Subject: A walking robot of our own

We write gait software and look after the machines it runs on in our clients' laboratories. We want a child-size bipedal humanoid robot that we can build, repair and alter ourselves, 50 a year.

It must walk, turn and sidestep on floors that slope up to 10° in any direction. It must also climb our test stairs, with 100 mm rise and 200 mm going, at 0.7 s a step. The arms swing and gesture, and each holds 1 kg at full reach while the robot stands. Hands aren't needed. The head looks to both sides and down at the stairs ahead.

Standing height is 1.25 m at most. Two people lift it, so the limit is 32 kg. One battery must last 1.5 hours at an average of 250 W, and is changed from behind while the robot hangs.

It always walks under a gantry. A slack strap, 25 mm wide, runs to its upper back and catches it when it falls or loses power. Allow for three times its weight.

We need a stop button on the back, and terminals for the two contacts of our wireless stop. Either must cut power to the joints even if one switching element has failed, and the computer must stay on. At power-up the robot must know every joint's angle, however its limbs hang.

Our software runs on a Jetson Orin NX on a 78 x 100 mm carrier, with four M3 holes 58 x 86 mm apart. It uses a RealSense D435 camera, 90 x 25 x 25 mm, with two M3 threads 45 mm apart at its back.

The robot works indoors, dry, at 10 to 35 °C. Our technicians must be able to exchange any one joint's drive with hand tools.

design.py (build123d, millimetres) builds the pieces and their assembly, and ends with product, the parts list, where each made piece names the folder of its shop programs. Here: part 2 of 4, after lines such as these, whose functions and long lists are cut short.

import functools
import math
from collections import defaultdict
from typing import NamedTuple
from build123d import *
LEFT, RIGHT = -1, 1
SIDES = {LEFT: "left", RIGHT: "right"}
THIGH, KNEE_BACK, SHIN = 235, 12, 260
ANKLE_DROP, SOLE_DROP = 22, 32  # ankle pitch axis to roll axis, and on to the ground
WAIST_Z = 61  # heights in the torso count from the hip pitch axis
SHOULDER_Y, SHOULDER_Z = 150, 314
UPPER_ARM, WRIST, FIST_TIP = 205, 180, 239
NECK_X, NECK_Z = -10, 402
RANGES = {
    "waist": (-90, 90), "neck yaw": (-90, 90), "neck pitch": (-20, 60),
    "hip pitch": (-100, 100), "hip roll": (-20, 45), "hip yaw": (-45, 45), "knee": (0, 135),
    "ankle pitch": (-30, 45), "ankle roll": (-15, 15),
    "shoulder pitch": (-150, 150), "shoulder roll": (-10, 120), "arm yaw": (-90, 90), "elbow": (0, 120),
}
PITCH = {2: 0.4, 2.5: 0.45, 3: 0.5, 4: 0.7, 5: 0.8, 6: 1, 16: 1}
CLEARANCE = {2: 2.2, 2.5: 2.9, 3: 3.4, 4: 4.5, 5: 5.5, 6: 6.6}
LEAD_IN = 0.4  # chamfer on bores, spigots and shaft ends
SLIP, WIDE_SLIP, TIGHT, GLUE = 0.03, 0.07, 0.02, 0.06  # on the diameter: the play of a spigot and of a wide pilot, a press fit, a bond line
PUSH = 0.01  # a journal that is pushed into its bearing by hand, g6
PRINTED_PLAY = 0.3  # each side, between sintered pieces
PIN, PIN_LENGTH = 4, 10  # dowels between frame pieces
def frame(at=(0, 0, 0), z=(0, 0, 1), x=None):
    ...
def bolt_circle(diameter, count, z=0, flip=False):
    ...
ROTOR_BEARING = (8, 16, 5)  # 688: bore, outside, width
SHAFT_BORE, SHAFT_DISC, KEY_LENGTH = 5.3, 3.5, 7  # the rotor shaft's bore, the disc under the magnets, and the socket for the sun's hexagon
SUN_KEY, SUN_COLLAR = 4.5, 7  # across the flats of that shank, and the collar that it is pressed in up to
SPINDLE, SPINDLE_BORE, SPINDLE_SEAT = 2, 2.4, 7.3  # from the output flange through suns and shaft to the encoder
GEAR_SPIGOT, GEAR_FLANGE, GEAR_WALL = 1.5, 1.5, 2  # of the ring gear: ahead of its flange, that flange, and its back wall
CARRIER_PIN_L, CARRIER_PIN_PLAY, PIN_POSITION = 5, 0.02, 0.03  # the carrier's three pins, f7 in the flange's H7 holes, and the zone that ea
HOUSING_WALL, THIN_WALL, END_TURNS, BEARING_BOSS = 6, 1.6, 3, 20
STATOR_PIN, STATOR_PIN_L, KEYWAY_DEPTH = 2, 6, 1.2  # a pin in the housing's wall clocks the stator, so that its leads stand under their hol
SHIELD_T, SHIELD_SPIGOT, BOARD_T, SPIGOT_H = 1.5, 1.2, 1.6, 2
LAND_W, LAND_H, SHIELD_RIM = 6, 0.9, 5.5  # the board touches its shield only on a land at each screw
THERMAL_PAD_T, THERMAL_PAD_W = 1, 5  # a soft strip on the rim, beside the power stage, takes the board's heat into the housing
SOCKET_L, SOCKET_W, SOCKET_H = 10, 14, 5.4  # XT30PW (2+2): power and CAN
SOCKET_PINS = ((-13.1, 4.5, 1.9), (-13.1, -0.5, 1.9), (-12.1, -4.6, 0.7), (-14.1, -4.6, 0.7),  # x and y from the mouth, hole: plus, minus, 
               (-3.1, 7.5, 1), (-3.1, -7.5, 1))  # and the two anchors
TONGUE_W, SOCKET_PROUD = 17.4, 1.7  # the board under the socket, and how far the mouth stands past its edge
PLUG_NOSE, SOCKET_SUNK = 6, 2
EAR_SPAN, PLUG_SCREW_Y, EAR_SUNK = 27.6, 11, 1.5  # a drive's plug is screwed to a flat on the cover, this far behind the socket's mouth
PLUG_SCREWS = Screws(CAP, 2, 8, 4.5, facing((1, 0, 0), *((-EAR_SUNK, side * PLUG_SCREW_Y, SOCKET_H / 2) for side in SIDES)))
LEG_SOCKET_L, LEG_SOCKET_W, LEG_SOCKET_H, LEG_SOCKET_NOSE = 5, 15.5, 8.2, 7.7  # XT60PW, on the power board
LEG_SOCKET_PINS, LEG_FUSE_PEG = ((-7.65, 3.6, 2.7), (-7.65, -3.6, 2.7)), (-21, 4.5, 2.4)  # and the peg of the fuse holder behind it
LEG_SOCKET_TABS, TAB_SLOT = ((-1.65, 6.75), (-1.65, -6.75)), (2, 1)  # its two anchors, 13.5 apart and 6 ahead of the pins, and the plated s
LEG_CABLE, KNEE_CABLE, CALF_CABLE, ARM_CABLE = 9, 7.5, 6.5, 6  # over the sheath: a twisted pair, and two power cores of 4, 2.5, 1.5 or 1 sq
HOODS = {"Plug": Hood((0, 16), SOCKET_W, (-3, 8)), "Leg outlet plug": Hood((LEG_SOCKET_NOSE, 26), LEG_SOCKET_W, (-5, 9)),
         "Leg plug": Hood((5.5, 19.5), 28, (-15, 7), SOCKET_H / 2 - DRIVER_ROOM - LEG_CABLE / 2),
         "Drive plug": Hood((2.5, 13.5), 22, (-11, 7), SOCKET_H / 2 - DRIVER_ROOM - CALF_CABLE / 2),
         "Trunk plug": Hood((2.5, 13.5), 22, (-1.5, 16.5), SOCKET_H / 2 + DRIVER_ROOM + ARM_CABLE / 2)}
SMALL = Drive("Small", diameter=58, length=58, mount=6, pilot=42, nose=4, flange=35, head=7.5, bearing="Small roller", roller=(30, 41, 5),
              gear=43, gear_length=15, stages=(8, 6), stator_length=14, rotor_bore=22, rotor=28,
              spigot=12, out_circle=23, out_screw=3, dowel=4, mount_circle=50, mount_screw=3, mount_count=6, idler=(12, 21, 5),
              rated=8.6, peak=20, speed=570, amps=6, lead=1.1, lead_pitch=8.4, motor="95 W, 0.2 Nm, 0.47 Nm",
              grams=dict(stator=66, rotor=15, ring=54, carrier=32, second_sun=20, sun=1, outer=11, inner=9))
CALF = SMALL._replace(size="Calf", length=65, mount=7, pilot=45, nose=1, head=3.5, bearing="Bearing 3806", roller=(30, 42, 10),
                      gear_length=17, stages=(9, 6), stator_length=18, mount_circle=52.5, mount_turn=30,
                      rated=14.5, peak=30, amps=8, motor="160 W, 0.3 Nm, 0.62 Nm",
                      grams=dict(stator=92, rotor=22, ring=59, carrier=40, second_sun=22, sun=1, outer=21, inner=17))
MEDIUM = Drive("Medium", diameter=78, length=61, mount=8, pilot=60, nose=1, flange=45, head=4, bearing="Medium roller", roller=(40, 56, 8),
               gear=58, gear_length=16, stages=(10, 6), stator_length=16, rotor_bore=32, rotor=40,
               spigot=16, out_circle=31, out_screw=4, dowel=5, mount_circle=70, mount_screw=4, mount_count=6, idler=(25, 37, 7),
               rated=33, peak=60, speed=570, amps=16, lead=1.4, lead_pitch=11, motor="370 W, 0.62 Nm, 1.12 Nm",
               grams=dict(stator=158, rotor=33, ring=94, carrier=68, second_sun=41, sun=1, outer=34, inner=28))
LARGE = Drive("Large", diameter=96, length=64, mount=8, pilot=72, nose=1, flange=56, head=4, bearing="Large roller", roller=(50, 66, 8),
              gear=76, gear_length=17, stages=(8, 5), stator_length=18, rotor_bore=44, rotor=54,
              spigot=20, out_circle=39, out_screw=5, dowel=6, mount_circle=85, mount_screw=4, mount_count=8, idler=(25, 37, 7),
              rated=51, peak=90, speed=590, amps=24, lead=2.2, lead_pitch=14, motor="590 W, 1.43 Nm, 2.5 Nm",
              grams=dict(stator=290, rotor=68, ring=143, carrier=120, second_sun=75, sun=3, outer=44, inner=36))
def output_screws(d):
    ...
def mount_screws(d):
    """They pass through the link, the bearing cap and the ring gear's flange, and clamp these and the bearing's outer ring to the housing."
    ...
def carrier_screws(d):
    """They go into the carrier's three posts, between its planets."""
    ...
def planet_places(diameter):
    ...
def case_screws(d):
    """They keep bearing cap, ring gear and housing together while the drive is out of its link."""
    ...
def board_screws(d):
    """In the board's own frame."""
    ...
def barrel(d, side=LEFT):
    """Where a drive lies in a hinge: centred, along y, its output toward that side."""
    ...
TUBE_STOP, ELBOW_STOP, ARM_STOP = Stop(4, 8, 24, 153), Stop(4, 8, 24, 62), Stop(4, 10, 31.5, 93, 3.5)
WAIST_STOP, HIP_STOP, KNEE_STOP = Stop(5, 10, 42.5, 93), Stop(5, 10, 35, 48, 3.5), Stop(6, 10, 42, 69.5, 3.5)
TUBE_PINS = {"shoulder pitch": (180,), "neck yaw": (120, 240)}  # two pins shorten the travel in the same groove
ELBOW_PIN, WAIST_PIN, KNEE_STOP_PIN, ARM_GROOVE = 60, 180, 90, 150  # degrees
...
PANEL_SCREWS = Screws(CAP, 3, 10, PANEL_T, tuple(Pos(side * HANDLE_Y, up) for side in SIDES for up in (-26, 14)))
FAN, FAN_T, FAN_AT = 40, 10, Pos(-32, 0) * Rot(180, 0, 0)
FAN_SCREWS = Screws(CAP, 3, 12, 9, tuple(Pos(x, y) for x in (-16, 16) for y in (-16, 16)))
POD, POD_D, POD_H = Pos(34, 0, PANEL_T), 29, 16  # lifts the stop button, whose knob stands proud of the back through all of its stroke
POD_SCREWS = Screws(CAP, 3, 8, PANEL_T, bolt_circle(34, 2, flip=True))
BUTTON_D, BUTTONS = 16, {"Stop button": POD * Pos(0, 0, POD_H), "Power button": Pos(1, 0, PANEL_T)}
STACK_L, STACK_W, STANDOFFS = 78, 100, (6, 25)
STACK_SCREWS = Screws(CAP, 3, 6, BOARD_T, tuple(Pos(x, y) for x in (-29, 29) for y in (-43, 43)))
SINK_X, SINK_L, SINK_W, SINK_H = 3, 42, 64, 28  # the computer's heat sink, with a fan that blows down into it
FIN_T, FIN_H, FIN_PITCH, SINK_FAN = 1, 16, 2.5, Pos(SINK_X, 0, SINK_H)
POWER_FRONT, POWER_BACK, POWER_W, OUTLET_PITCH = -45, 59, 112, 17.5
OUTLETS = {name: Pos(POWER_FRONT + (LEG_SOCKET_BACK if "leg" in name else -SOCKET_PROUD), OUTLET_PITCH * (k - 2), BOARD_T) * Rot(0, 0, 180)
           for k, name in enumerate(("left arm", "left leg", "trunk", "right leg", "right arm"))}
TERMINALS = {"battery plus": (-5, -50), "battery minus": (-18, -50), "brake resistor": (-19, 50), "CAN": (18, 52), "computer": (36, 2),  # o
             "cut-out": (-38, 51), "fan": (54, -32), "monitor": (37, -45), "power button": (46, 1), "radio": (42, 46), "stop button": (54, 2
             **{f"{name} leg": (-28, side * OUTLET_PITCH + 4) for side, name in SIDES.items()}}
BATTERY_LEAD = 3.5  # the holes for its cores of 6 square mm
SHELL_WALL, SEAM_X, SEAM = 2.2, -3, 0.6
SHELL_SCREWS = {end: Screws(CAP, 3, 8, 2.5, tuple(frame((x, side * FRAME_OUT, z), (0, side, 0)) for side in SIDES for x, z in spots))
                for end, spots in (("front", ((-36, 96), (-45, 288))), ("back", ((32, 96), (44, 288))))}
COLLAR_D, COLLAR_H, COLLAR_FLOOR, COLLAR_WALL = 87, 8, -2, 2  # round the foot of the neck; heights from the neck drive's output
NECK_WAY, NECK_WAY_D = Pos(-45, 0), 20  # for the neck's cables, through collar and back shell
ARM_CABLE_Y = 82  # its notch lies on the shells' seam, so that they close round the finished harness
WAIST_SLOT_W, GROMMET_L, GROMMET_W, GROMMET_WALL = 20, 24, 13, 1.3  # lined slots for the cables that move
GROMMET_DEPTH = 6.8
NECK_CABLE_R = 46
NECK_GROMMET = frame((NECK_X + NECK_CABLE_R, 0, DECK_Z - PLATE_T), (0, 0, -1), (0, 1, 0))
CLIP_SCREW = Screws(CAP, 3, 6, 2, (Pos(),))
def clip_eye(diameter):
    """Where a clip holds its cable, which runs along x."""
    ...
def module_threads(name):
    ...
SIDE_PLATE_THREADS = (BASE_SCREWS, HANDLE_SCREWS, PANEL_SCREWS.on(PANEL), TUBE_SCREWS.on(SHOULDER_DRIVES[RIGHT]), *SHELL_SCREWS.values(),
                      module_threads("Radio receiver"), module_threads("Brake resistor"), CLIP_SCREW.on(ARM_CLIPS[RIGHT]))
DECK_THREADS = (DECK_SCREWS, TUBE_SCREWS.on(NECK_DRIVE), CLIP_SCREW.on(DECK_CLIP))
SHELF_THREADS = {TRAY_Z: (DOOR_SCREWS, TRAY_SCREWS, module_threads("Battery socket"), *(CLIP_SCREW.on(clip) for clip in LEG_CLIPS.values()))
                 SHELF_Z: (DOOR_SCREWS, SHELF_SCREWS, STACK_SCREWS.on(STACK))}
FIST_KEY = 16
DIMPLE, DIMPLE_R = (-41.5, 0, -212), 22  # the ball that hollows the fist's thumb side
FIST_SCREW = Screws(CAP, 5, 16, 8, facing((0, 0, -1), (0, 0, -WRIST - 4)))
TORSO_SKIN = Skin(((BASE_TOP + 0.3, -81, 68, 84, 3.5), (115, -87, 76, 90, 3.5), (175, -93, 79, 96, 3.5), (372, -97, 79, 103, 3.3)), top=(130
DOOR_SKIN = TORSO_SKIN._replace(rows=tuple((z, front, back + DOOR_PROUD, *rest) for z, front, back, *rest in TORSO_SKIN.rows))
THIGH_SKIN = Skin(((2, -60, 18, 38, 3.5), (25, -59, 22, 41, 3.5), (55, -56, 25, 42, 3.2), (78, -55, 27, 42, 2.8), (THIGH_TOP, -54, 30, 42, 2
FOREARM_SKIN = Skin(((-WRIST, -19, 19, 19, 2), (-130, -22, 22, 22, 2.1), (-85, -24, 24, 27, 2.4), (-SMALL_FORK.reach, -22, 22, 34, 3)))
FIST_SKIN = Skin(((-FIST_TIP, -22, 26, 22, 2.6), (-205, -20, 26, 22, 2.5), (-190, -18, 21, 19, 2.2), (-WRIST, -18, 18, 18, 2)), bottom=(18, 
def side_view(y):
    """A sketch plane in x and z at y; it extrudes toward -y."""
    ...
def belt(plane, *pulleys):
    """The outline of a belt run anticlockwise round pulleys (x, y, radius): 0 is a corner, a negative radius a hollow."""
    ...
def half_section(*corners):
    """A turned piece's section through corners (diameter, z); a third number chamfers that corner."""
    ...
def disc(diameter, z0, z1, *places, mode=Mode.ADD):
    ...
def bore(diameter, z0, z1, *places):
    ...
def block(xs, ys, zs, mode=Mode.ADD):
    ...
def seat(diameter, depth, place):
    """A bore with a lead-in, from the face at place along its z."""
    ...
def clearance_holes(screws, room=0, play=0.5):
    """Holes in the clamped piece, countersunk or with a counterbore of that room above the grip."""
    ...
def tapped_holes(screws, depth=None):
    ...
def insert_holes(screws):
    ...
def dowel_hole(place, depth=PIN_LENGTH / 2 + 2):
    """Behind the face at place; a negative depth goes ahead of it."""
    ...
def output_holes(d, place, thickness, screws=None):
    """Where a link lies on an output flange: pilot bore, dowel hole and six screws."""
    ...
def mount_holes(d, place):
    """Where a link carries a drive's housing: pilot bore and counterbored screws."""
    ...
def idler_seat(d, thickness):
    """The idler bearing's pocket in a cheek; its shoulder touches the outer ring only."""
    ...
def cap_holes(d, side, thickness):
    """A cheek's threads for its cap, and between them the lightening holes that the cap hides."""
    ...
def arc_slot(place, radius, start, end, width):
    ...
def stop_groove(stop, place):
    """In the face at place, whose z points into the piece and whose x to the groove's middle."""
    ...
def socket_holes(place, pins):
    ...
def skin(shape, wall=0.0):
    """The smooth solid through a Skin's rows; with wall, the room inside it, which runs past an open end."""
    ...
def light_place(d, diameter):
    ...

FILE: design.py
def make_driver_board(d):
    with BuildPart() as board:
        with BuildSketch() as outline:
            Circle(d.stator / 2 - 0.5)
            Rectangle(d.socket.position.X - SOCKET_PROUD, TONGUE_W, align=(Align.MIN, Align.CENTER))
            fillet(outline.vertices().group_by(Axis.X)[0], 1)
        extrude(amount=BOARD_T)
        clearance_holes(board_screws(d))
        bore(d.lead, 0, BOARD_T, *d.leads)
        socket_holes(d.socket, SOCKET_PINS)
    return board.part


def make_thermal_pad(d):
    """It lies on the shield's rim from land to land, and the board squeezes it by a tenth."""
    radius = (d.stator - SHIELD_RIM) / 2
    half = 180 / len(board_screws(d).seats) - math.degrees((LAND_W + 1) / radius)
    with BuildPart() as pad:
        extrude(arc_slot(Plane.XY, radius, 180 - half, 180 + half, THERMAL_PAD_W), THERMAL_PAD_T)
    return pad.part


def make_stator(d):
    """Its three sleeved leads leave the end turns along the axis, on the side of the keyway."""
    with BuildPart() as stator:
        disc(d.stator - GLUE, -d.winding - END_TURNS, END_TURNS - d.winding - d.stator_length)
        disc(d.stator - 4, -d.winding, -d.winding - d.stator_length)  # windings
        bore(d.rotor + 1, 0, -d.length)
        with Locations((-d.stator / 2, 0, -d.winding)):
            Box(2 * KEYWAY_DEPTH, STATOR_PIN + 0.1, 2 * d.stator_length, mode=Mode.SUBTRACT)
    return stator.part


def make_rotor(d):
    with BuildPart() as rotor:
        disc(d.rotor, -d.winding - END_TURNS, END_TURNS - d.winding - d.stator_length)
        bore(d.rotor_bore, 0, -d.length)
    return rotor.part


def make_ring_gear(d):
    """The gear set's case, bolted by its flange; its back wall holds the front rotor bearing."""
    with BuildPart() as ring:  # the set's gears are drawn at their pitch circles
        disc(d.gear - SLIP, -d.gear_front, -d.gear_back)
        disc(d.diameter - 0.4, GEAR_FLANGE - d.joint, -d.joint)
        disc(BEARING_BOSS, -d.gear_back, -d.tip - ROTOR_BEARING[2])
        bore(d.ring_pitch, -d.gear_front - GEAR_SPIGOT, GEAR_WALL - d.gear_back)
        bore(d.roller[1] - 3, 0, -d.gear_front - GEAR_SPIGOT)
        bore(ROTOR_BEARING[1] - 3, 0, -d.length)
        bore(ROTOR_BEARING[1] + SLIP, -d.tip, -d.length)
        bore(CLEARANCE[d.mount_screw], 0, -d.joint, *mount_screws(d).seats)
        clearance_holes(case_screws(d))
    return ring.part


def planets(d, sun, z0, z1):
    disc((d.ring_pitch - sun) / 2 - 0.1, z0, z1, *planet_places((d.ring_pitch + sun) / 2))


def make_carrier(d):
    """The second stage's carrier with its planets. Its threads lie in three posts between them, and its middle is open."""
    plate, end, screws = -d.gear_front - 2.5, 7.2 - d.gear_back, carrier_screws(d)
    with BuildPart() as carrier:
        disc(d.flange, -d.gear_front, plate)
        disc(d.dowel - CARRIER_PIN_PLAY, CARRIER_PIN_L - d.gear_front, -d.gear_front, *planet_places(d.out_circle))
        chamfer(carrier.edges().group_by(Axis.Z)[-1], LEAD_IN)
        planets(d, d.suns[1], plate, end)
        disc(2 * screws.d, 0, end + d.gear_front, *screws.seats)
        tapped_holes(screws, d.gear_length)
        bore(SPINDLE_BORE, 0, -d.length)
    return carrier.part


def make_second_sun(d):
    """It is one with the first stage's carrier, and floats between the planets."""
    with BuildPart() as sun:
        disc(d.suns[1], -d.gear_front - 2.6, 7 - d.gear_back)
        disc(d.ring_pitch - 6, 7 - d.gear_back, 5.5 - d.gear_back)
        planets(d, d.suns[0], 5.5 - d.gear_back, GEAR_WALL + 0.1 - d.gear_back)
        bore(SPINDLE_BORE, 0, -d.length)
    return sun.part


def make_sun(d):
    """The rotor's bearings carry it, with its face 0.4 clear of the first stage's carrier."""
    shank = KEY_LENGTH - 0.5
    with BuildPart() as sun:
        with BuildSketch(Plane.XY.offset(-d.tip)):
            RegularPolygon((SUN_KEY + TIGHT) / 2, 6, major_radius=False)
        extrude(amount=-shank)
        chamfer(sun.edges().group_by(Axis.Z)[0], LEAD_IN)
        disc(SUN_COLLAR, -d.tip, GEAR_WALL - 0.2 - d.gear_back)
        disc(d.suns[0], -d.tip, 5.1 - d.gear_back)
        bore(SPINDLE_BORE, 0, -d.length)
    return sun.part


def make_ring(inside, outside, width):
    """A ring magnet or a bearing ring."""
    with BuildPart() as ring:
        with BuildSketch():
            Circle(outside / 2)
            Circle(inside / 2, mode=Mode.SUBTRACT)
        extrude(amount=width)
    return ring.part


def make_inner_ring(bearing, share=0.32):
    inside, outside, width = bearing
    return make_ring(inside, inside + share * (outside - inside), width)


def make_outer_ring(bearing, share=0.32):
    inside, outside, width = bearing
    return make_ring(inside + share * (outside - inside) + 0.2, outside, width)


def make_bush(bush, flange):
    inside, outside, width = bush
    with BuildPart() as ring:
        disc(flange, 0, BUSH_FLANGE_T)
        disc(outside, 0, width)
        bore(inside, 0, width)
    return ring.part


def make_rod_stock(diameter, length, edge=0.0):
    """A dowel, a spindle, a magnet or a light pipe."""
    with BuildPart() as rod:
        disc(diameter, 0, length)
        if edge:
            chamfer(rod.edges().filter_by(GeomType.CIRCLE), edge)
    return rod.part


def keyed_mouth(width=SOCKET_W, height=SOCKET_H):
    with BuildSketch(Plane.YZ) as mouth:
        with Locations((0, height / 2)):
            Rectangle(width - 2, height - 1.6)
        chamfer(mouth.vertices().group_by(Axis.X)[0], 1.2)
    return mouth.sketch


def make_socket():
    with BuildPart() as socket:  # without its pins
        block((-SOCKET_L, 0), (-SOCKET_W / 2, SOCKET_W / 2), (0, SOCKET_H))
        extrude(keyed_mouth(), -PLUG_NOSE, mode=Mode.SUBTRACT)
    return socket.part


def hood_section(hood):
    with BuildSketch(Plane.YZ.offset(hood.xs[0])) as outline:
        with Locations((0, hood.zs[0])):
            RectangleRounded(hood.width, hood.zs[1] - hood.zs[0], 1, align=(Align.CENTER, Align.MIN))
    return outline.sketch


def make_plug(name):
    """On a drive the plug's hood, which is moulded onto its cables, is screwed down and takes their pull.
    The cables are spliced in the hood, so the contacts carry the current of that drive alone."""
    hood, ear = HOODS[name], PLUG_SCREWS.grip - EAR_SUNK
    with BuildPart() as plug:
        extrude(hood_section(hood), hood.xs[1] - hood.xs[0])
        fillet(plug.edges().group_by(Axis.X)[-1], 0.8)
        if name != "Plug":
            block((-EAR_SUNK, max(ear, hood.xs[0])), (-EAR_SPAN / 2, EAR_SPAN / 2), (0, SOCKET_H))
            block((-EAR_SUNK, 0), (-SOCKET_W / 2 - 0.3, SOCKET_W / 2 + 0.3), (0, SOCKET_H), Mode.SUBTRACT)
            with BuildSketch(Plane.YZ.offset(ear)):  # a flute for each screw and its driver
                with Locations(*[(side * EAR_SPAN / 2, SOCKET_H / 2) for side in SIDES]):
                    SlotCenterToCenter(EAR_SPAN - 2 * PLUG_SCREW_Y, SOCKET_H + 0.2)
            extrude(amount=hood.xs[1], mode=Mode.SUBTRACT)
            clearance_holes(PLUG_SCREWS)
        extrude(keyed_mouth(), -PLUG_NOSE)
    return plug.part


def make_leg_socket():
    with BuildPart() as socket:  # without its pins
        block((-LEG_SOCKET_L, 0), (-LEG_SOCKET_W / 2, LEG_SOCKET_W / 2), (0, LEG_SOCKET_H))
        extrude(keyed_mouth(LEG_SOCKET_W, LEG_SOCKET_H), LEG_SOCKET_NOSE)
    return socket.part


def make_leg_outlet_plug():
    hood = HOODS["Leg outlet plug"]
    with BuildPart() as plug:
        extrude(hood_section(hood), hood.xs[1] - hood.xs[0])
        fillet(plug.edges().group_by(Axis.X)[-1], 0.8)
        block((0, hood.xs[0] + 1), (-LEG_SOCKET_W / 2, LEG_SOCKET_W / 2), (0, LEG_SOCKET_H))
        extrude(keyed_mouth(LEG_SOCKET_W, LEG_SOCKET_H), LEG_SOCKET_NOSE, mode=Mode.SUBTRACT)
    return plug.part


# ---------------------------------------------------------------- brackets, forks and sleeves

def make_bracket():
    """Stands on one small output and carries the next small drive across it."""
    r, face = SMALL.diameter / 2, SMALL.mount - SMALL.span
    with BuildPart() as bracket:
        extrude(belt(side_view(face), (0, 0, r), (r, BRACKET_REACH, 0), (-r, BRACKET_REACH, 0)), SMALL.mount - 1)
        extrude(belt(Plane.XY.offset(BRACKET_REACH), (0, 0, r), (-r, face, 0), (r, face, 0)), -BRACKET_FOOT_T)
        block((-r, r), (SMALL.span - 1, r), (0, BRACKET_REACH), Mode.SUBTRACT)  # room for the idler cheek
        mount_holes(SMALL, barrel(SMALL))
        output_holes(SMALL, BRACKET_FOOT, BRACKET_FOOT_T)
        stop_groove(TUBE_STOP, BRACKET_FOOT * Rot(0, 0, 90))
        bore(ELBOW_STOP.pin, 0, 1 - SMALL.mount, *[barrel(SMALL) * ELBOW_STOP.pin_place(side * ELBOW_PIN) for side in SIDES])
    return bracket.part


def cheek_outline(f, y):
    left, right = f.offset - f.width / 2, f.offset + f.width / 2
    before, after = ([(x, FORK_FOOT - f.reach, 0)] if abs(x) >= f.width / 2 else [] for x in (left, right))
    return belt(side_view(y), (0, 0, f.radius), *before, (left, -f.reach, 0), (right, -f.reach, 0), *after)


def make_fork(f):
    span = f.drive.span
    with BuildPart() as fork:
        extrude(cheek_outline(f, -span), f.cheek)
        block((f.offset - f.width / 2, f.offset + f.width / 2), (-span, span - f.pad), (-f.reach, FORK_FOOT - f.reach))
        output_holes(f.drive, barrel(f.drive), f.cheek)
        output_holes(f.foot_drive, f.foot, FORK_FOOT)
        tapped_holes(f.screws)
        dowel_hole(f.pin)
        if f.drive is MEDIUM:
            cap_holes(MEDIUM, LEFT, f.cheek)
        else:
            stop_groove(ELBOW_STOP, barrel(SMALL))
            dowel_hole(ARM_STOP_PINS[LEFT])
    return fork.part


def make_cheek(f):
    with BuildPart() as cheek:
        extrude(cheek_outline(f, f.drive.span), -f.cheek)
        if f.pad:
            block((f.offset - f.width / 2, f.offset + f.width / 2), (f.drive.span - f.pad, f.drive.span), (-f.reach, FORK_FOOT - f.reach))
        idler_seat(f.drive, f.cheek)
        clearance_holes(f.screws)
        dowel_hole(f.pin, -f.screws.grip)
        if f.drive is MEDIUM:
            cap_holes(MEDIUM, RIGHT, f.cheek)
        else:
            dowel_hole(ARM_STOP_PINS[RIGHT])
    return cheek.part


def make_sleeve(d):
    """The limb's skin round a yaw drive; its floor carries the drive."""
    outside, end, (rear, front) = d.diameter + 2 * SLEEVE_WALL, -sleeve_length(d), plug_slot(d)
    with BuildPart() as sleeve:
        revolve(half_section((d.pilot, -1), (outside, -1, 1), (outside, end, LEAD_IN), (sleeve_bore(d), end, LEAD_IN),
                             (sleeve_bore(d), -d.mount), (d.pilot, -d.mount, LEAD_IN)), Axis.Z)
        clearance_holes(mount_screws(d), d.mount_screw)
        clearance_holes(sleeve_screws(d))
        with BuildSketch(Plane.YZ):
            with Locations((0, (rear + front) / 2)):
                RectangleRounded(PLUG_SLOT_W, front - rear, 3.2)
        extrude(amount=outside, mode=Mode.SUBTRACT)
        if d is SMALL:
            bore(WINDOW_D + 0.1, 0, outside, light_place(d, 0))
            stop_groove(ARM_STOP, Pos(0, 0, -1) * Rot(0, 0, ARM_GROOVE) * Rot(180, 0, 0))
        else:
            bore(HIP_STOP.pin, 0, -d.mount, HIP_STOP.pin_place(0))
    return sleeve.part


def make_drive_tube():
    d, foot = SMALL, TUBE_SCREWS.grip - TUBE_LENGTH
    with BuildPart() as tube:
        revolve(half_section(
            (d.pilot, -1), (TUBE_D, -1, 1), (TUBE_D, foot), (TUBE_FLANGE, foot, LEAD_IN), (TUBE_FLANGE, -TUBE_LENGTH), (TUBE_D, -TUBE_LENGTH),
            (TUBE_D, -TUBE_LENGTH - 3, LEAD_IN), (sleeve_bore(d), -TUBE_LENGTH - 3, LEAD_IN), (sleeve_bore(d), -d.mount), (d.pilot, -d.mount, LEAD_IN)), Axis.Z)
        clearance_holes(mount_screws(d), d.mount_screw)
        clearance_holes(TUBE_SCREWS)
        bore(TUBE_VENT_D, 0, TUBE_D, *[Rot(0, 0, 30) * vent * Rot(0, 90, 0) for vent in bolt_circle(d.pilot, 6, -TUBE_VENT_Z)])
        bore(TUBE_STOP.pin, 0, -d.mount, *[TUBE_STOP.pin_place(angle) for angles in TUBE_PINS.values() for angle in angles])
    return tube.part


# ---------------------------------------------------------------- arms

CONE_END = frame((0, 0, -CONE_LENGTH), (0, 0, -1), (1, 0, 0))


def make_arm_cone():
    """The lower half of the upper arm; it ends in the pattern of a small output flange."""
    d, joint = SMALL, -sleeve_length(SMALL)
    lid, floor = sleeve_bore(d) - WIDE_SLIP, 7 - CONE_LENGTH
    with BuildPart() as cone:
        revolve(half_section(
            (lid - 7, joint + SLEEVE_LAP, LEAD_IN), (lid, joint + SLEEVE_LAP, LEAD_IN), (lid, joint), (d.diameter + 2 * SLEEVE_WALL, joint, LEAD_IN),
            (d.diameter + 2 * SLEEVE_WALL, joint - 8), (d.diameter, -CONE_LENGTH, LEAD_IN), (d.spigot - SLIP, -CONE_LENGTH),
            (d.spigot - SLIP, -CONE_LENGTH - SPIGOT_H, LEAD_IN), (0, -CONE_LENGTH - SPIGOT_H), (0, floor), (lid - 7, floor)), Axis.Z)
        tapped_holes(sleeve_screws(d))
        tapped_holes(output_screws(d).on(CONE_END))
        bore(d.dowel, 0, -9, CONE_END * Pos(d.out_circle / 2, 0))
        bore(10, -CONE_LENGTH, floor, *bolt_circle(39, 8))  # lightening holes
    return cone.part


def printed_flange(place):
    """A small output pattern on a sintered piece: spigot, dowel hole, six inserts, and a way out for the powder."""
    with Locations(place * Pos(0, 0, SPIGOT_H / 2)):
        Cone((SMALL.spigot - PRINTED_PLAY) / 2, SMALL.spigot / 2 - LEAD_IN, SPIGOT_H)
    bore(SMALL.dowel + PRINTED_PLAY, 0, -7, place * Pos(SMALL.out_circle / 2, 0))
    insert_holes(output_screws(SMALL).on(place))
    bore(7, SPIGOT_H, -14, place)


def make_forearm():
    with BuildPart() as room:
        add(skin(FOREARM_SKIN, 2.4))
        block((-40, 40), (-40, 40), (8 - WRIST, -SMALL_FORK.reach - 11), Mode.INTERSECT)
    with BuildPart() as forearm:
        add(skin(FOREARM_SKIN))
        add(room.part, mode=Mode.SUBTRACT)
        printed_flange(SMALL_FORK.foot)
        with BuildSketch(Plane.XY.offset(-WRIST)):
            RectangleRounded(FIST_KEY, FIST_KEY, 3)
        extrude(amount=-4)
        insert_holes(FIST_SCREW)
    return forearm.part


def make_fist():
    with BuildPart() as room:
        add(skin(FIST_SKIN, 3))
        split(bisect_by=Plane.XY.offset(-WRIST - 4 - FIST_SCREW.grip), keep=Keep.BOTTOM)
    with BuildPart() as fist:
        add(skin(FIST_SKIN))
        add(room.part, mode=Mode.SUBTRACT)
        with BuildSketch(Plane.XY.offset(-WRIST)):
            RectangleRounded(FIST_KEY + 2 * PRINTED_PLAY, FIST_KEY + 2 * PRINTED_PLAY, 3)
        extrude(amount=-4, mode=Mode.SUBTRACT)
        clearance_holes(FIST_SCREW, FIST_TIP - WRIST, 1)
        with Locations(Pos(DIMPLE) * Rot(0, 0, 180)):
            Sphere(DIMPLE_R, mode=Mode.SUBTRACT)
    return fist.part


# ---------------------------------------------------------------- pelvis, hips and thighs

def make_pelvis_bridge():
    with BuildPart() as bridge:
        with BuildSketch(Plane.XY.offset(WAIST_Z)):
            Rectangle(2 * BRIDGE_X, 2 * BRIDGE_Y)
            with GridLocations(0, 60, 1, 2):
                SlotOverall(50, 13, mode=Mode.SUBTRACT)
        extrude(amount=-BRIDGE_T)
        output_holes(MEDIUM, WAIST_DRIVE, BRIDGE_T)
        stop_groove(WAIST_STOP, WAIST_DRIVE * Rot(0, 0, WAIST_PIN))
        for turn in (Rot(0, 0, 0), Rot(0, 0, 180)):
            tapped_holes(PELVIS_SCREWS.on(turn))
            tapped_holes(PELVIS_COVER_SCREWS.on(turn))
            dowel_hole(turn * PELVIS_PIN)
    return bridge.part


def pelvis_outline(y, more=0.0):
    r, x = LARGE.diameter / 2 + 0.5 + more, BRIDGE_X + more
    return belt(side_view(y), (0, 0, r), (x + 30, 46, -30), (x, WAIST_Z, 0), (-x, WAIST_Z, 0), (-x - 30, 46, -30))


def make_pelvis_cheek():
    with BuildPart() as cheek:
        extrude(pelvis_outline(BRIDGE_Y), 1 - LARGE.mount)
        mount_holes(LARGE, HIP_DRIVE)
        clearance_holes(PELVIS_SCREWS, 5)
        dowel_hole(PELVIS_PIN, -LARGE.mount)
    return cheek.part


def make_pelvis_cover(window=False):
    """window: the rear one lets the two hip plugs out; the front one lets the waist's stop pin pass."""
    with BuildPart() as cover:
        extrude(pelvis_outline(0, COVER_WALL), HIP_FACE - 1, both=True)
        extrude(pelvis_outline(0), HIP_FACE, both=True, mode=Mode.SUBTRACT)
        split(bisect_by=Plane.YZ.offset(SEAM / 2))
        clearance_holes(PELVIS_COVER_SCREWS)
        if window:
            block((0, LARGE.diameter), (-11.5, 11.5), (-PLUG_SLOT_W / 2, PLUG_SLOT_W / 2), Mode.SUBTRACT)
        else:
            block((0, LARGE.diameter), (-30, 30), (WAIST_Z - WAIST_STOP.depth, WAIST_Z), Mode.SUBTRACT)
    return cover.part


def make_hip_housing():
    """A barrel round the roll drive, on a neck and on the lid of the yaw sleeve, which lies toward +z."""
    d, r = MEDIUM, MEDIUM.diameter / 2 + SLEEVE_WALL
    lid, brim, hollow = sleeve_bore(d) - WIDE_SLIP, HIP_LID - HIP_BRIM, 6
    with BuildPart() as housing:
        half = [(HIP_NECK + hollow, brim - hollow, -hollow), (HIP_NECK + hollow + 2, brim, 0), (HIP_NECK + hollow + 2, brim + 1, 0)]
        extrude(belt(side_view(HIP_BARREL_END), (0, 0, r), *half, *[(-x, z, radius) for x, z, radius in half[::-1]]), HIP_BARREL_END + d.span - 1)
        revolve(half_section((0, brim), (2 * r, brim), (2 * r, HIP_LID), (lid, HIP_LID), (lid, HIP_LID + SLEEVE_LAP, LEAD_IN),
                             (lid - 14, HIP_LID + SLEEVE_LAP), (lid - 14, HIP_LID + 1), (0, HIP_LID + 1)), Axis.Z)
        bore(d.diameter + 0.6, -d.mount, -d.length, barrel(d))
        mount_holes(d, barrel(d) * Rot(0, 0, HIP_SOCKET))
        bore(HIP_POCKET_D, r, HIP_LID + 1, Pos(0, -HIP_POCKET_Y))
        tapped_holes(HIP_LID_SCREWS)
    return housing.part


def make_joint_cap():
    with BuildPart() as cap:
        with BuildSketch(Plane.XZ):
            with Locations((0, 2)):
                Ellipse(CAP_D / 2, CAP_H - 2)
            Rectangle(CAP_D, 4)
            Ellipse(CAP_D / 2 - 13, CAP_H - 2.5, mode=Mode.SUBTRACT)
            Rectangle(CAP_D, CAP_H, align=Align.MIN, mode=Mode.INTERSECT)
        revolve(axis=Axis.Z)
        clearance_holes(CAP_SCREWS, CAP_H, 1)
    return cap.part


def round_knee(radius, angle, size):
    return radius * math.sin(math.radians(angle)), radius * math.cos(math.radians(angle)), size


def make_thigh_frame(side):
    """A channel from the hip yaw output down to the ring that carries the knee drive. Both ribs run on round the drive, beside its screws."""
    d, half, knee, tip = LARGE, LARGE.span - 1, KNEE_DRIVES[LEFT], THIGH_RIB / 2
    front, back, floor, outer = -KNEE_BACK - THIGH_HALF, THIGH_HALF - KNEE_BACK, d.mount - d.span, SADDLE_R + THIGH_RIB
    heel, toe = (round_knee(SADDLE_R + tip, angle, tip) for angle in SADDLE_ENDS)
    flanks = heel, (back + 10, outer + 7, -10), (back, THIGH_TOP, 0), (front, THIGH_TOP, 0), (front - 30, outer - 5, -30), toe
    with BuildPart() as thigh:
        extrude(belt(side_view(-half), (0, 0, d.diameter / 2), round_knee(outer, SADDLE_ENDS[0] + 11, -6.2), *flanks), 1 - d.mount)
        extrude(belt(side_view(floor), (0, 0, -SADDLE_R), *flanks), floor - half)
        with BuildSketch(side_view(half)) as pocket:
            with Locations((-KNEE_BACK, THIGH_TOP - THIGH_FOOT_T)):
                Rectangle(2 * (THIGH_HALF - THIGH_RIB), THIGH_TOP, align=(Align.CENTER, Align.MAX))
            Circle(SADDLE_R + SADDLE_WEB, mode=Mode.SUBTRACT)
            fillet(pocket.vertices(), 6.2)
        extrude(amount=half - floor, mode=Mode.SUBTRACT)
        block((front + THIGH_RIB, back - THIGH_RIB), (floor + SADDLE_H, half), (0, outer + 10), Mode.SUBTRACT)
        bore(THIGH_WINDOW_D, -half, floor, frame((-KNEE_BACK, 0, THIGH_WINDOW_Z), (0, 1, 0)))
        mount_holes(d, knee)
        bore(KNEE_STOP.pin, 0, -d.mount, knee * KNEE_STOP.pin_place(KNEE_STOP_PIN))
        output_holes(MEDIUM, THIGH_FOOT, THIGH_FOOT_T, THIGH_SCREWS)
        bore(ACCESS_D, THIGH_TOP - outer, THIGH_TOP, *THIGH_SCREWS.on(THIGH_FOOT).seats)
        stop_groove(HIP_STOP, THIGH_FOOT)
        for screws in THIGH_COVER_SCREWS.values():
            tapped_holes(screws)
        if side == RIGHT:
            mirror(about=Plane.XZ, mode=Mode.REPLACE)
    return thigh.part


def make_thigh_cover(side, inner=False):
    """inner: with the notch for the knee's cables."""
    screws, clear = THIGH_COVER_SCREWS[RIGHT], LARGE.diameter / 2 + 2
    with BuildPart() as room:
        add(skin(THIGH_SKIN, COVER_WALL))
        bore(10.5, 0, 20, *screws.seats)
    with BuildPart() as cover:
        add(skin(THIGH_SKIN))
        add(room.part, mode=Mode.SUBTRACT)
        split(bisect_by=side_view(SEAM / 2), keep=Keep.BOTTOM)
        extrude(belt(side_view(0), (0, 0, clear), (45, 74, 0)), -60, mode=Mode.SUBTRACT)  # the sweep of the knee cheeks
        if inner:
            with BuildSketch(KNEE_DRIVES[LEFT]):
                RectangleRounded(2 * KNEE_CABLE_R + KNEE_CABLE + 6, KNEE_CABLE_PITCH + KNEE_CABLE + 8, 6)
            extrude(amount=-LARGE.diameter, mode=Mode.SUBTRACT)
        clearance_holes(screws, 20, 1)
        if side == LEFT:
            mirror(about=Plane.XZ, mode=Mode.REPLACE)
    return cover.part

# ---------------------------------------------------------------- shins and feet

def make_knee_cheek(side, idler=False):
    """The outer cheek, which the knee drive turns, or the inner one with the idler bearing."""
    face = RIGHT if idler else LEFT
    with BuildPart() as cheek:
        extrude(belt(side_view(face * LARGE.span), (0, 0, KNEE_CHEEK_R), *[(x, z, KNEE_BAND / 2) for x, z in KNEE_BOLTS]), -face * KNEE_CHEEK_T)
        if idler:
            idler_seat(LARGE, KNEE_CHEEK_T)
            tapped_holes(CLIP_SCREW.on(KNEE_CLIPS[face]), KNEE_CHEEK_T)
        else:
            output_holes(LARGE, barrel(LARGE), KNEE_CHEEK_T)
            stop_groove(KNEE_STOP, KNEE_DRIVES[LEFT] * Rot(0, 0, KNEE_STOP_PIN - sum(RANGES["knee"]) / 2))
        clearance_holes(KNEE_SCREWS[face], 5)
        dowel_hole(KNEE_PINS[face], -KNEE_CHEEK_T)
        cap_holes(LARGE, face, KNEE_CHEEK_T)
        if side == RIGHT:
            mirror(about=Plane.XZ, mode=Mode.REPLACE)
    return cheek.part


def make_shin(side):
    """A truss: a curved front rib, the calf with its two drives, and a rear strut down to the ankle's eye."""
    front, rear, knee = (*KNEE_BOLTS[0], KNEE_BAND / 2), (*KNEE_BOLTS[-1], KNEE_BAND / 2), (0, 0, KNEE_BAND / 2 - KNEE_BAND_R)
    with BuildPart() as shin:
        extrude(belt(side_view(0), front, (-15, -128, 30), (-5, -182, 30), (0, -SHIN, SHIN_EYE), (33, -242, -20), (39, -196, -12),
                     (CALF_X, CALF_Z["lower"], CALF_R), (CALF_X, CALF_Z["upper"], CALF_R), (24, -63, -8), rear, knee), SHIN_WEB / 2, both=True)
        extrude(belt(side_view(0), front, (0, 0, KNEE_BAND_R + KNEE_BAND / 2), rear, knee), LARGE.span, both=True)
        for window in (((-30, -71, 6.5), (-29, -143, 4.5)), ((-16, -199, 5), (-1, -231, 4.5), (11, -204, 5))):
            extrude(belt(side_view(0), *window), SHIN_WEB, both=True, mode=Mode.SUBTRACT)
        for level in CALF_Z:
            disc(2 * CALF_R - 1, -1, SHIN_WEB / 2 - CALF_FACE, calf_drive(level, LEFT))
            bore(CALF.diameter + 0.6, -CALF.mount, -CALF.length, calf_drive(level, LEFT))
            mount_holes(CALF, calf_drive(level, LEFT))
            bore(PIN, 0, 1 - CALF.mount, *crank_stop_pins(level, LEFT))
        eye = frame((0, 0, -SHIN), (0, 1, 0))
        disc(PITCH_FLANGE_D + 2, -SHIN_HUB / 2, SHIN_HUB / 2, eye)
        chamfer([edge for edge in shin.edges(Select.LAST).filter_by(GeomType.CIRCLE) if abs(edge.arc_center.Y) > SHIN_WEB / 2 + 1], 1)
        seat(PITCH_PIN_SEAT, SHIN_HUB, eye * Pos(0, 0, -SHIN_HUB / 2))
        for face in SIDES:
            tapped_holes(KNEE_SCREWS[face])
            dowel_hole(KNEE_PINS[face])
        tapped_holes(CALF_SCREWS)
        bore(BAND_HOLE_D, -LARGE.span, LARGE.span, *[Rot(0, -angle, 0) * frame((0, 0, -KNEE_BAND_R), (0, 1, 0)) for angle in BAND_HOLES])
        if side == RIGHT:
            mirror(about=Plane.XZ, mode=Mode.REPLACE)
    return shin.part


def make_calf_cover():
    pitch = CALF_Z["upper"] - CALF_Z["lower"]
    with BuildPart() as cover:
        with BuildSketch(side_view(0)):
            with Locations((CALF_X, CALF_MID)):
                SlotCenterToCenter(pitch, 2 * CALF_R + 12, rotation=90)
        extrude(amount=CALF_FACE - 1, both=True)
        fillet(cover.edges().filter_by(Axis.Y, reverse=True), 3)
        block((CALF_X + 10, 60), (-40, 40), (CALF_Z["lower"] - 12, CALF_Z["upper"] + 5), Mode.INTERSECT)  # it stays clear of the thigh when the knee is on its stop
        block((0, CALF_X + CALF_R), (-SHIN_WEB / 2 - 0.3, SHIN_WEB / 2 + 0.3), (0, -SHIN), Mode.SUBTRACT)
        bore(2 * CALF_R + 1, 0, -2 * CALF_FACE, *[calf_drive(level, LEFT) for level in CALF_Z])
        clearance_holes(CALF_SCREWS, 5, 1)
    return cover.part


def make_crank():
    with BuildPart() as crank:
        extrude(belt(Plane.XY, (0, 0, SMALL.flange / 2), (CRANK, 0, 7)), CRANK_T)
        disc(10, CRANK_T, CRANK_T + CRANK_BOSS, Pos(CRANK, 0))
        output_holes(SMALL, Pos(), CRANK_T)
        tapped_holes(CRANK_SCREW)
    return crank.part


def make_rod(level):
    length, bow = RODS[level]
    with BuildPart() as rod:
        with BuildSketch() as outline:
            with BuildLine(mode=Mode.PRIVATE):
                middle = ThreePointArc((0, 0), (length / 2, bow), (length, 0))
            SlotArc(middle, ROD_W)
            with Locations((0, 0), (length, 0)):
                Circle(ROD_EYE)
            fillet([v for v in outline.vertices() if abs(middle.distance_to(v) - ROD_W / 2) < 0.01], 8)
        extrude(amount=ROD_T / 2, both=True)
        for x in (0, length):
            eye = frame((x, 0, ROD_T / 2), (0, 0, -1))
            seat(RACE_SEAT, (ROD_T + RACE_W) / 2, eye)
            bore(RACE_D - 1.5, 0, ROD_T, eye)
    return rod.part


def make_ball():
    with BuildPart() as ball:
        Sphere(BALL_D / 2)
        Box(BALL_D + 1, BALL_D + 1, BALL_W, mode=Mode.INTERSECT)
        Hole(BALL_BORE / 2)
        chamfer(ball.edges(Select.LAST).filter_by(GeomType.CIRCLE), 0.3)
    return ball.part


def make_race():
    with BuildPart() as race:
        Cylinder(RACE_D / 2, RACE_W)
        Sphere(BALL_D / 2 + 0.03, mode=Mode.SUBTRACT)
    return race.part


def make_ankle_cross():
    floor, bottom = -SHIN_EYE - 1, -ANKLE_DROP - 8
    with BuildPart() as cross:
        extrude(belt(side_view(0), (0, 0, CROSS_EAR), (-CROSS_X, floor, 0), (-CROSS_X, bottom, 0), (CROSS_X - KEEL_L - 5.2, bottom - 5.2, -5.2),
                     (CROSS_X - KEEL_L, KEEL_Z, 0), (CROSS_X, KEEL_Z, 0), (CROSS_X, floor, 0)), CROSS_Y, both=True)
        fillet(cross.edges().filter_by(Axis.X).group_by(Axis.Z)[0], KEEL_R)
        block((-CROSS_X, CROSS_X), (-CROSS_SLOT, CROSS_SLOT), (floor, SHIN_EYE), Mode.SUBTRACT)
        bore(PITCH_BUSH[1], -CROSS_Y, CROSS_Y, Rot(90, 0, 0))
        bore(ROLL_BUSH[0], -CROSS_X, CROSS_X, frame((0, 0, -ANKLE_DROP), (1, 0, 0)))
        bore(ROLL_PIN_SCREW.d, -1, ROLL_PIN_SCREW.length + 1, *ROLL_PIN_SCREW.seats)
    return cross.part


def make_ankle_pin(diameter, length, grooved=False):
    """Ground; its ends run in bushes. The pitch pin is pressed into the shin, and has a clip at each end. The roll pin lies between blind bores."""
    with BuildPart() as pin:
        Cylinder(diameter / 2, length)
        chamfer(pin.edges().filter_by(GeomType.CIRCLE), LEAD_IN)
        for side in SIDES if grooved else ():
            near, far = side * E_CLIP_Y, side * (E_CLIP_Y + E_CLIP_GROOVE)
            revolve(half_section((E_CLIP, near), (E_CLIP_D, near), (E_CLIP_D, far), (E_CLIP, far)), Axis.Z, mode=Mode.SUBTRACT)
    return pin.part


def make_ankle_block(end):
    """The roll axis' bearing blocks: -1 toward the toe, 1 the heel block, which rises to the heel bar."""
    near, far = end * BLOCK_FACE, end * (BLOCK_FACE + BLOCK_L)
    toe = (far, FOOT_FLOOR, 0), (near, FOOT_FLOOR, 0), (near, 12, 0), (far + 10, 2, 10)
    heel = (near, FOOT_FLOOR, 0), (far, FOOT_FLOOR, 0), (far + 12, 8, -12), (HEEL_X, HEEL_Z, 10), (near, 12, 0)
    axis = frame((near, 0, 0), (end, 0, 0))
    with BuildPart() as piece:
        extrude(belt(side_view(0), *(heel if end > 0 else toe)), BLOCK_W / 2, both=True)
        seat(ROLL_BUSH[1], ROLL_BUSH[2] + 1.5, axis)  # blind, so that the pin is captive
        if end > 0:
            seat(HEEL_BAR_D, BLOCK_W, frame((HEEL_X, BLOCK_W / 2, HEEL_Z), (0, -1, 0)))
        tapped_holes(BLOCK_SCREWS[end], 14)
        dowel_hole(BLOCK_PINS[end])
    return piece.part


def make_heel_bar():
    """Pressed into the heel block up to its collar. Only the seat is tight, and the arms taper as their bending moment falls."""
    root, shoulder, end, journal = BLOCK_W / 2, ROD_Y - BALL_W / 2, ROD_Y + BALL_W / 2 - 2 * PITCH[HEEL_THREAD], BALL_BORE - PUSH
    tip = end + HEEL_THREAD_L  # with a centre hole
    arm = [(BALL_BORE + 2.5, shoulder), (journal, shoulder, 0.2), (journal, end, 0.2), (HEEL_THREAD, end), (HEEL_THREAD, tip, 0.5), (2.4, tip), (0, tip - 2.1)]
    with BuildPart() as bar:
        revolve(half_section(*[(d, -z, *edge) for d, z, *edge in arm[::-1]], (HEEL_BAR_D + TIGHT, -root), (HEEL_BAR_D + TIGHT, root),
                             (HEEL_COLLAR, root), (HEEL_COLLAR, root + 2), *arm), Axis.Z)
    return bar.part


def footprint(z, inset=0.0):
    """Round at toe and heel, and waisted between them."""
    x, y, waist, middle = FOOT_L / 2 - FOOT_R, FOOT_W / 2 - FOOT_R, FOOT_WAIST / 2 + FOOT_WAIST_R, FOOT_L / 2 - TOE
    flank = (x, y, FOOT_R), (0, waist, -FOOT_WAIST_R), (-x, y, FOOT_R)
    return belt(Plane.XY.offset(z), *[(middle + side * x, side * y, radius - inset) for side in SIDES for x, y, radius in flank])


def make_sole():
    with BuildPart() as sole:
        extrude(footprint(-SOLE_DROP), SOLE_T)
        for screws in BLOCK_SCREWS.values():  # they come out with the sole in place
            bore(12, 0, FOOT_H, *screws.seats)
    return sole.part


def make_foot_plate():
    with BuildPart() as plate:
        extrude(footprint(FOOT_FLOOR, SHOE_WALL + 0.4), -FOOT_PLATE_T)
        with BuildSketch(Plane.XY.offset(FOOT_FLOOR)):
            for x, length in ((-72, 54), (66, 44)):
                with Locations(*[(x, side * 15.5) for side in SIDES]):
                    SlotOverall(length, 19)
            with Locations(*[(x, side * 36.5) for x in (-58, 47) for side in SIDES]):
                SlotOverall(36, 7)
        extrude(amount=-FOOT_PLATE_T, mode=Mode.SUBTRACT)
        with BuildSketch(Plane.XY.offset(FOOT_FLOOR)):
            with Locations(*[(sum(FOOT_RIB_ENDS) / 2, side * FOOT_RIB_Y) for side in SIDES]):
                SlotOverall(FOOT_RIB_ENDS[1] - FOOT_RIB_ENDS[0], FOOT_RIB_W)
        extrude(amount=FOOT_RIB_H)
        for end, pin in BLOCK_PINS.items():
            clearance_holes(BLOCK_SCREWS[end])
            dowel_hole(pin, -FOOT_PLATE_T)
        tapped_holes(SHOE_SCREWS)
    return plate.part


def make_shoe():
    rim = SOLE_T - SOLE_DROP
    with BuildPart() as shoe:
        extrude(footprint(rim), FOOT_H - SOLE_T)
        fillet(shoe.edges().group_by(Axis.Z)[-1], 4)
        extrude(footprint(rim, SHOE_WALL), FOOT_H - SOLE_T - SHOE_WALL, mode=Mode.SUBTRACT)
        with BuildSketch():
            with Locations((8, 0)):
                RectangleRounded(98, 50, 10)  # passes over the ankle
        extrude(amount=FOOT_H, mode=Mode.SUBTRACT)
        disc(13, 0, FOOT_H - SOLE_T - FOOT_PLATE_T - 1, *SHOE_SCREWS.seats)
        clearance_holes(SHOE_SCREWS, FOOT_H, 1.5)
    return shoe.part


# ---------------------------------------------------------------- torso

def waist_slot(plane, more=0.0):
    """The legs' cables travel along it as the waist turns."""
    return arc_slot(plane, CABLE_SLOT_R, -55, 55, WAIST_SLOT_W + 2 * more)


def straight_slot(plane, more=0.0):
    with BuildSketch(plane) as slot:
        SlotOverall(GROMMET_L + 2 * more, GROMMET_W + 2 * more)
    return slot.sketch


def make_grommet(slot):
    """The waist's lets the leg outlet plugs through. The small one is slit, and is sprung round the neck's cables."""
    with BuildPart() as grommet:
        extrude(slot(Plane.XY, 2), GROMMET_WALL)
        extrude(slot(Plane.XY, -PRINTED_PLAY), -GROMMET_DEPTH)
        extrude(slot(Plane.XY, -PRINTED_PLAY - GROMMET_WALL), GROMMET_DEPTH, both=True, mode=Mode.SUBTRACT)
        ends = grommet.faces().filter_by(Plane.XY).sort_by(Axis.Z)
        fillet([edge for face in (ends[0], ends[-1]) for edge in face.inner_wires()[0].edges()], 0.8)
        if slot is straight_slot:
            block((0, GROMMET_L), (-1, 1), (GROMMET_WALL, -GROMMET_DEPTH), Mode.SUBTRACT)
    return grommet.part


def make_cable_clip(diameter):
    eye = frame(clip_eye(diameter), (1, 0, 0))
    with BuildPart() as clip:
        block((-4, 4), (-4, eye.position.Y), (0, CLIP_SCREW.grip))
        disc(diameter + 1.8, -4, 4, eye)
        bore(diameter, -4, 4, eye)
        clearance_holes(CLIP_SCREW)
    return clip.part


def make_battery_pad():
    with BuildPart() as pad:
        Box(*PAD, align=(Align.CENTER, Align.CENTER, Align.MIN))
    return pad.part


def make_base_plate():
    front, corner = BASE_X - BASE_L / 2, BASE_R - BASE_RIM
    pocket = belt(Plane.XY.offset(BASE_TOP), (front + BASE_RIM + 3, 25, 3), (-40.5, 25, 3), (-34.5, FRAME_OUT, -3), (24, FRAME_OUT + 7, 4),
                  (front + BASE_R, BASE_W / 2 - BASE_R, corner))
    with BuildPart() as plate:
        with BuildSketch(Plane.XY.offset(BASE_TOP)):
            with Locations((BASE_X, 0)):
                RectangleRounded(BASE_L, BASE_W, BASE_R)
            with Locations(*[(x, side * 40) for x in (-62, -52, -42) for side in SIDES]):
                SlotOverall(28, 6.5, rotation=90, mode=Mode.SUBTRACT)  # air inlets
        extrude(amount=1 - MEDIUM.mount)
        for half in (pocket, pocket.mirror(Plane.XZ)):  # ahead of the frame and beside it the plate only closes the shell
            extrude(half, BASE_POCKET, dir=(0, 0, -1), mode=Mode.SUBTRACT)
        extrude(waist_slot(Plane.XY.offset(BASE_TOP)), -MEDIUM.mount, mode=Mode.SUBTRACT)
        mount_holes(MEDIUM, WAIST_DRIVE)
        bore(WAIST_STOP.pin, 0, -MEDIUM.mount, WAIST_DRIVE * WAIST_STOP.pin_place(WAIST_PIN))
        clearance_holes(BASE_SCREWS, 4)
        tapped_holes(module_threads("Inertial unit"), MEDIUM.mount)
    return plate.part


def make_side_plate():
    """Drawn on the right; the left one is the same piece."""
    with BuildPart() as plate:
        extrude(belt(side_view(FRAME_OUT), (-42, BASE_TOP, 0), (38, BASE_TOP, 0), (FRAME_X, TRAY_Z - 10, 0), (FRAME_X, HANDLE_Z + HANDLE_H / 2, 0),
                     (0, SHOULDER_Z, TUBE_FLANGE / 2), (-FRAME_X, HANDLE_Z + HANDLE_H / 2, 0), (-FRAME_X, TRAY_Z - 10, 0)), PLATE_T)
        with BuildSketch(side_view(FRAME_OUT)):
            with Locations((0, SHOULDER_Z)):
                Circle(TUBE_D / 2 + 0.15)
            for x, z, width, height in ((-2, 100, 52, 28), (0, 166, 80, 70), (0, 244, 52, 52)):
                with Locations((x, z)):
                    RectangleRounded(width, height, 10)
        extrude(amount=PLATE_T, mode=Mode.SUBTRACT)
        for screws in (TRAY_SCREWS, SHELF_SCREWS, DECK_SCREWS):
            clearance_holes(screws)
        for screws in SIDE_PLATE_THREADS:
            tapped_holes(screws)
    return plate.part


def make_shelf(top):
    """The tray under the battery, or the shelf above it; a tongue at the back takes the door's screws."""
    with BuildPart() as shelf:
        with BuildSketch(Plane.XY.offset(top)):
            Rectangle(2 * FRAME_X, 2 * FRAME_IN)
            front = TRAY_FRONT if top == TRAY_Z else -FRAME_X - 4
            with Locations(((front + DOOR_X) / 2, 0)):
                RectangleRounded(DOOR_X - front, 72 if top == TRAY_Z else STACK_W, 3)
            RectangleRounded(86, 88 if top == TRAY_Z else 72, 10, mode=Mode.SUBTRACT)
            if top == TRAY_Z:  # room for the waist's plug
                RectangleRounded(FRAME_X, PLUG_SLOT_W, 3, align=(Align.MIN, Align.CENTER), mode=Mode.SUBTRACT)
        extrude(amount=-SHELF_T)
        for screws in SHELF_THREADS[top]:
            tapped_holes(screws)
        for side in SIDES if top == TRAY_Z else ():
            clearance_holes(RAIL_SCREWS.on(Pos(0, side * RAIL_Y)))
    return shelf.part


def make_battery_rail():
    front, top, stop = BATTERY_FRONT - RAIL_STOP_L, TRAY_Z + RAIL_H, TRAY_Z + RAIL_STOP_H
    with BuildPart() as rail:
        extrude(belt(side_view(0), (front, TRAY_Z, 0), (RAIL_END, TRAY_Z, 0), (RAIL_END - 2, top - 2, 2), (BATTERY_FRONT + 0.5, top + 0.5, -0.5),
                     (BATTERY_FRONT - 2, stop - 2, 2), (front + 2, stop - 2, 2)), RAIL_W / 2, both=True)
        tapped_holes(RAIL_SCREWS)
    return rail.part


def make_deck():
    with BuildPart() as deck:
        with BuildSketch(Plane.XY.offset(DECK_Z)):
            Rectangle(2 * FRAME_X, 2 * FRAME_IN)
            with GridLocations(0, 2 * FRAME_IN, 1, 2):
                RectangleRounded(TUBE_D + 4, 24, 4, mode=Mode.SUBTRACT)  # the shoulder drives' ends
            with Locations((NECK_X, 0)):
                Circle(TUBE_D / 2 + 0.15, mode=Mode.SUBTRACT)
                Rectangle(NECK_CABLE_R, ARM_CABLE + 1, align=(Align.MIN, Align.CENTER), mode=Mode.SUBTRACT)  # the cables are laid into their slot through it
        extrude(amount=-PLATE_T)
        extrude(straight_slot(Plane(NECK_GROMMET)), -PLATE_T, mode=Mode.SUBTRACT)
        for screws in DECK_THREADS:
            tapped_holes(screws)
    return deck.part


def make_rear_panel():
    with BuildPart() as panel:
        with BuildSketch():
            RectangleRounded(2 * FRAME_OUT + 4, PANEL_H - 22, 2, align=(Align.CENTER, Align.CENTER))
            with Locations((0, -6)):
                RectangleRounded(2 * FRAME_OUT + 4, PANEL_H - 16, 2)
            RectangleRounded(RECESS_W + 8, PANEL_H - 4, 2)
            for k in range(-2, 3):
                with Locations((FAN_AT.position.X, 7 * k)):
                    SlotOverall(FAN - 4 - 4 * k * k, 4, mode=Mode.SUBTRACT)
        extrude(amount=PANEL_T)
        bore(BUTTON_D + 0.3, 0, -PANEL_T, POD, BUTTONS["Power button"])
        clearance_holes(PANEL_SCREWS)
        clearance_holes(POD_SCREWS.on(POD))
        tapped_holes(FAN_SCREWS.on(FAN_AT))
    return panel.part


def make_button_pod():
    with BuildPart() as pod:
        lugs = [(seat.position.X, seat.position.Y, 4.5) for seat in POD_SCREWS.seats]
        extrude(belt(Plane.XY, lugs[0], (0, 0, POD_D / 2), lugs[1], (0, 0, POD_D / 2)), POD_H)
        bore(POD_D - 5, 0, POD_H - PANEL_T)
        bore(BUTTON_D + 0.3, 0, POD_H)
        insert_holes(POD_SCREWS)
    return pod.part


def make_handle():
    """The tether's strap goes round it, and the robot hangs from it."""
    with BuildPart() as handle:
        with BuildSketch(Plane.XY.offset(HANDLE_Z)):
            with Locations((HANDLE_X, 0)):
                RectangleRounded(2 * HANDLE_X, 2 * HANDLE_Y + HANDLE_T, 18, align=(Align.MAX, Align.CENTER))
            with Locations((HANDLE_X - HANDLE_T, 0)):
                RectangleRounded(2 * HANDLE_X, 2 * HANDLE_Y - HANDLE_T, 8, align=(Align.MAX, Align.CENTER), mode=Mode.SUBTRACT)
        extrude(amount=HANDLE_H / 2, both=True)
        split(bisect_by=Plane.YZ.offset(FRAME_X))
        block((0, HANDLE_X), (18 - HANDLE_Y, HANDLE_Y - 18), (0, HANDLE_Z), Mode.SUBTRACT)  # the grip is half as high as the legs
        clearance_holes(HANDLE_SCREWS, HANDLE_X)
    return handle.part


def back_window(width, height, z, x):
    with BuildSketch(Plane.YZ.offset(x)) as window:
        with Locations((0, z)):
            RectangleRounded(width, height, 8)
    return window.sketch


@functools.cache
def torso_wall():
    """The whole shell with its bosses and openings, before it is parted into chest and back."""
    with BuildPart() as room:
        add(skin(TORSO_SKIN, SHELL_WALL))
        bore(11, 0, 50, *SHELL_SCREWS["front"].seats, *SHELL_SCREWS["back"].seats)
        extrude(back_window(RECESS_W + 2 * SHELL_WALL, RECESS_H + 2 * SHELL_WALL, PANEL_Z, FRAME_X + PANEL_T + 0.3), 50, mode=Mode.SUBTRACT)
        extrude(back_window(SCOOP_W + 2 * SHELL_WALL, SCOOP_W + 2 * SHELL_WALL, SCOOP_Z + SCOOP_W / 2, SCOOP_X - SHELL_WALL), 50, mode=Mode.SUBTRACT)
    with BuildPart() as wall:
        add(skin(TORSO_SKIN))
        add(room.part, mode=Mode.SUBTRACT)
        extrude(back_window(RECESS_W, RECESS_H, PANEL_Z, FRAME_X), 50, mode=Mode.SUBTRACT)
        extrude(back_window(SCOOP_W, SCOOP_W, SCOOP_Z + SCOOP_W / 2, SCOOP_X), 50, mode=Mode.SUBTRACT)
        bore(TUBE_D + 2, 10, -TUBE_LENGTH + 6, *SHOULDER_DRIVES.values())
        bore(COLLAR_D + 2 * SEAM, -14, 20, NECK_DRIVE)
        bore(NECK_WAY_D, -30, 20, NECK_DRIVE * NECK_WAY)
        with BuildSketch(Plane.XY.offset(SHOULDER_Z + 15)):
            with Locations(*[(SEAM_X - 5, side * ARM_CABLE_Y) for side in SIDES]):
                SlotOverall(20, ARM_CABLE + 4)
        extrude(amount=50, mode=Mode.SUBTRACT)
        for screws in SHELL_SCREWS.values():
            clearance_holes(screws, 50, 1)
    return wall.part


def make_chest_shell():
    with BuildPart() as shell:
        add(torso_wall())
        split(bisect_by=Plane.YZ.offset(SEAM_X - SEAM / 2), keep=Keep.BOTTOM)
    return shell.part


def make_back_shell():
    with BuildPart() as shell:
        add(torso_wall())
        split(bisect_by=Plane.YZ.offset(SEAM_X + SEAM / 2))
        extrude(back_window(DOOR_W + SEAM, DOOR_H + SEAM, DOOR_Z, 45), 50, mode=Mode.SUBTRACT)
        with BuildSketch(Plane.YZ.offset(FRAME_X - 4)):
            with Locations(*[(side * HANDLE_Y, HANDLE_Z) for side in SIDES]):
                Rectangle(HANDLE_T + 1, HANDLE_H + 1)
        extrude(amount=50, mode=Mode.SUBTRACT)
    return shell.part


def make_battery_door():
    """It stands proud of the back, and its rim reaches into the opening."""
    width, height = DOOR_W - SEAM, DOOR_H - SEAM
    with BuildPart() as room:
        add(skin(DOOR_SKIN, SHELL_WALL))
        extrude(back_window(width - 2 * SHELL_WALL, height - 2 * SHELL_WALL, DOOR_Z, 45), 50, mode=Mode.INTERSECT)
        add(skin(TORSO_SKIN, SHELL_WALL))
        bore(11, 0, 50, *DOOR_SCREWS.seats)
        for side in SIDES:  # ribs for the battery's pads
            block((BATTERY_FRONT + BATTERY_L + PAD_GAP, 100), (side * DOOR_PAD_Y - PAD[1] / 2, side * DOOR_PAD_Y + PAD[1] / 2), (TRAY_Z + 10, TRAY_Z + BATTERY_H - 10), Mode.SUBTRACT)
    with BuildPart() as door:
        add(skin(DOOR_SKIN))
        extrude(back_window(width, height, DOOR_Z, 45), 50, mode=Mode.INTERSECT)
        add(room.part, mode=Mode.SUBTRACT)
        clearance_holes(DOOR_SCREWS, 50, 1)
    return door.part


def make_neck_collar():
    """A cup on the neck's drive tube. It closes the top of the shells, and the neck's bracket turns in it."""
    hole, inside, under = TUBE_D + PRINTED_PLAY, COLLAR_D - 2 * COLLAR_WALL, COLLAR_FLOOR - COLLAR_WALL
    with BuildPart() as collar:
        revolve(half_section((hole, COLLAR_FLOOR), (inside, COLLAR_FLOOR), (inside, COLLAR_H), (COLLAR_D, COLLAR_H, 0.8), (COLLAR_D, under),
                             (hole + 2 * COLLAR_WALL, under), (hole + 2 * COLLAR_WALL, under - 4), (hole, under - 4, LEAD_IN)), Axis.Z)
        bore(NECK_WAY_D, under, COLLAR_H, NECK_WAY)
    return collar.part


def stacked_board(front, back, width):
    with BuildSketch() as outline:
        with Locations(((front + back) / 2, 0)):
            RectangleRounded(back - front, width, 3)
        with Locations(*STACK_SCREWS.seats):
            Circle(1.6, mode=Mode.SUBTRACT)
    return outline.sketch


def make_power_board():
    with BuildPart() as board:
        extrude(stacked_board(POWER_FRONT, POWER_BACK, POWER_W), BOARD_T)
        bore(BATTERY_LEAD, 0, BOARD_T, Pos(*TERMINALS["battery plus"]), Pos(*TERMINALS["battery minus"]))
        for name, outlet in OUTLETS.items():
            socket_holes(outlet, (*LEG_SOCKET_PINS, LEG_FUSE_PEG) if "leg" in name else SOCKET_PINS)
        with BuildSketch(*[OUTLETS[f"{name} leg"] for name in SIDES.values()]):
            with Locations(*LEG_SOCKET_TABS):
                SlotOverall(*TAB_SLOT)
        extrude(amount=-BOARD_T, mode=Mode.SUBTRACT)
    return board.part


def make_computer():
    with BuildPart() as computer:
        extrude(stacked_board(-STACK_L / 2, STACK_L / 2, STACK_W), BOARD_T)
        block((SINK_X - SINK_L / 2, SINK_X + SINK_L / 2), (-SINK_W / 2, SINK_W / 2), (BOARD_T, SINK_H))  # module and heat sink
        with BuildSketch(SINK_FAN):
            with GridLocations(0, FIN_PITCH, 1, int(SINK_W / FIN_PITCH)):
                Rectangle(SINK_L, FIN_PITCH - FIN_T)
            with Locations(*FAN_SCREWS.seats):
                Rectangle(6, 3 * FIN_PITCH + FIN_T, mode=Mode.SUBTRACT)
        extrude(amount=-FIN_H, mode=Mode.SUBTRACT)
        tapped_holes(FAN_SCREWS.on(SINK_FAN))
        block((-STACK_L / 2, -22), (-36, 36), (BOARD_T, 16))  # ports
    return computer.part
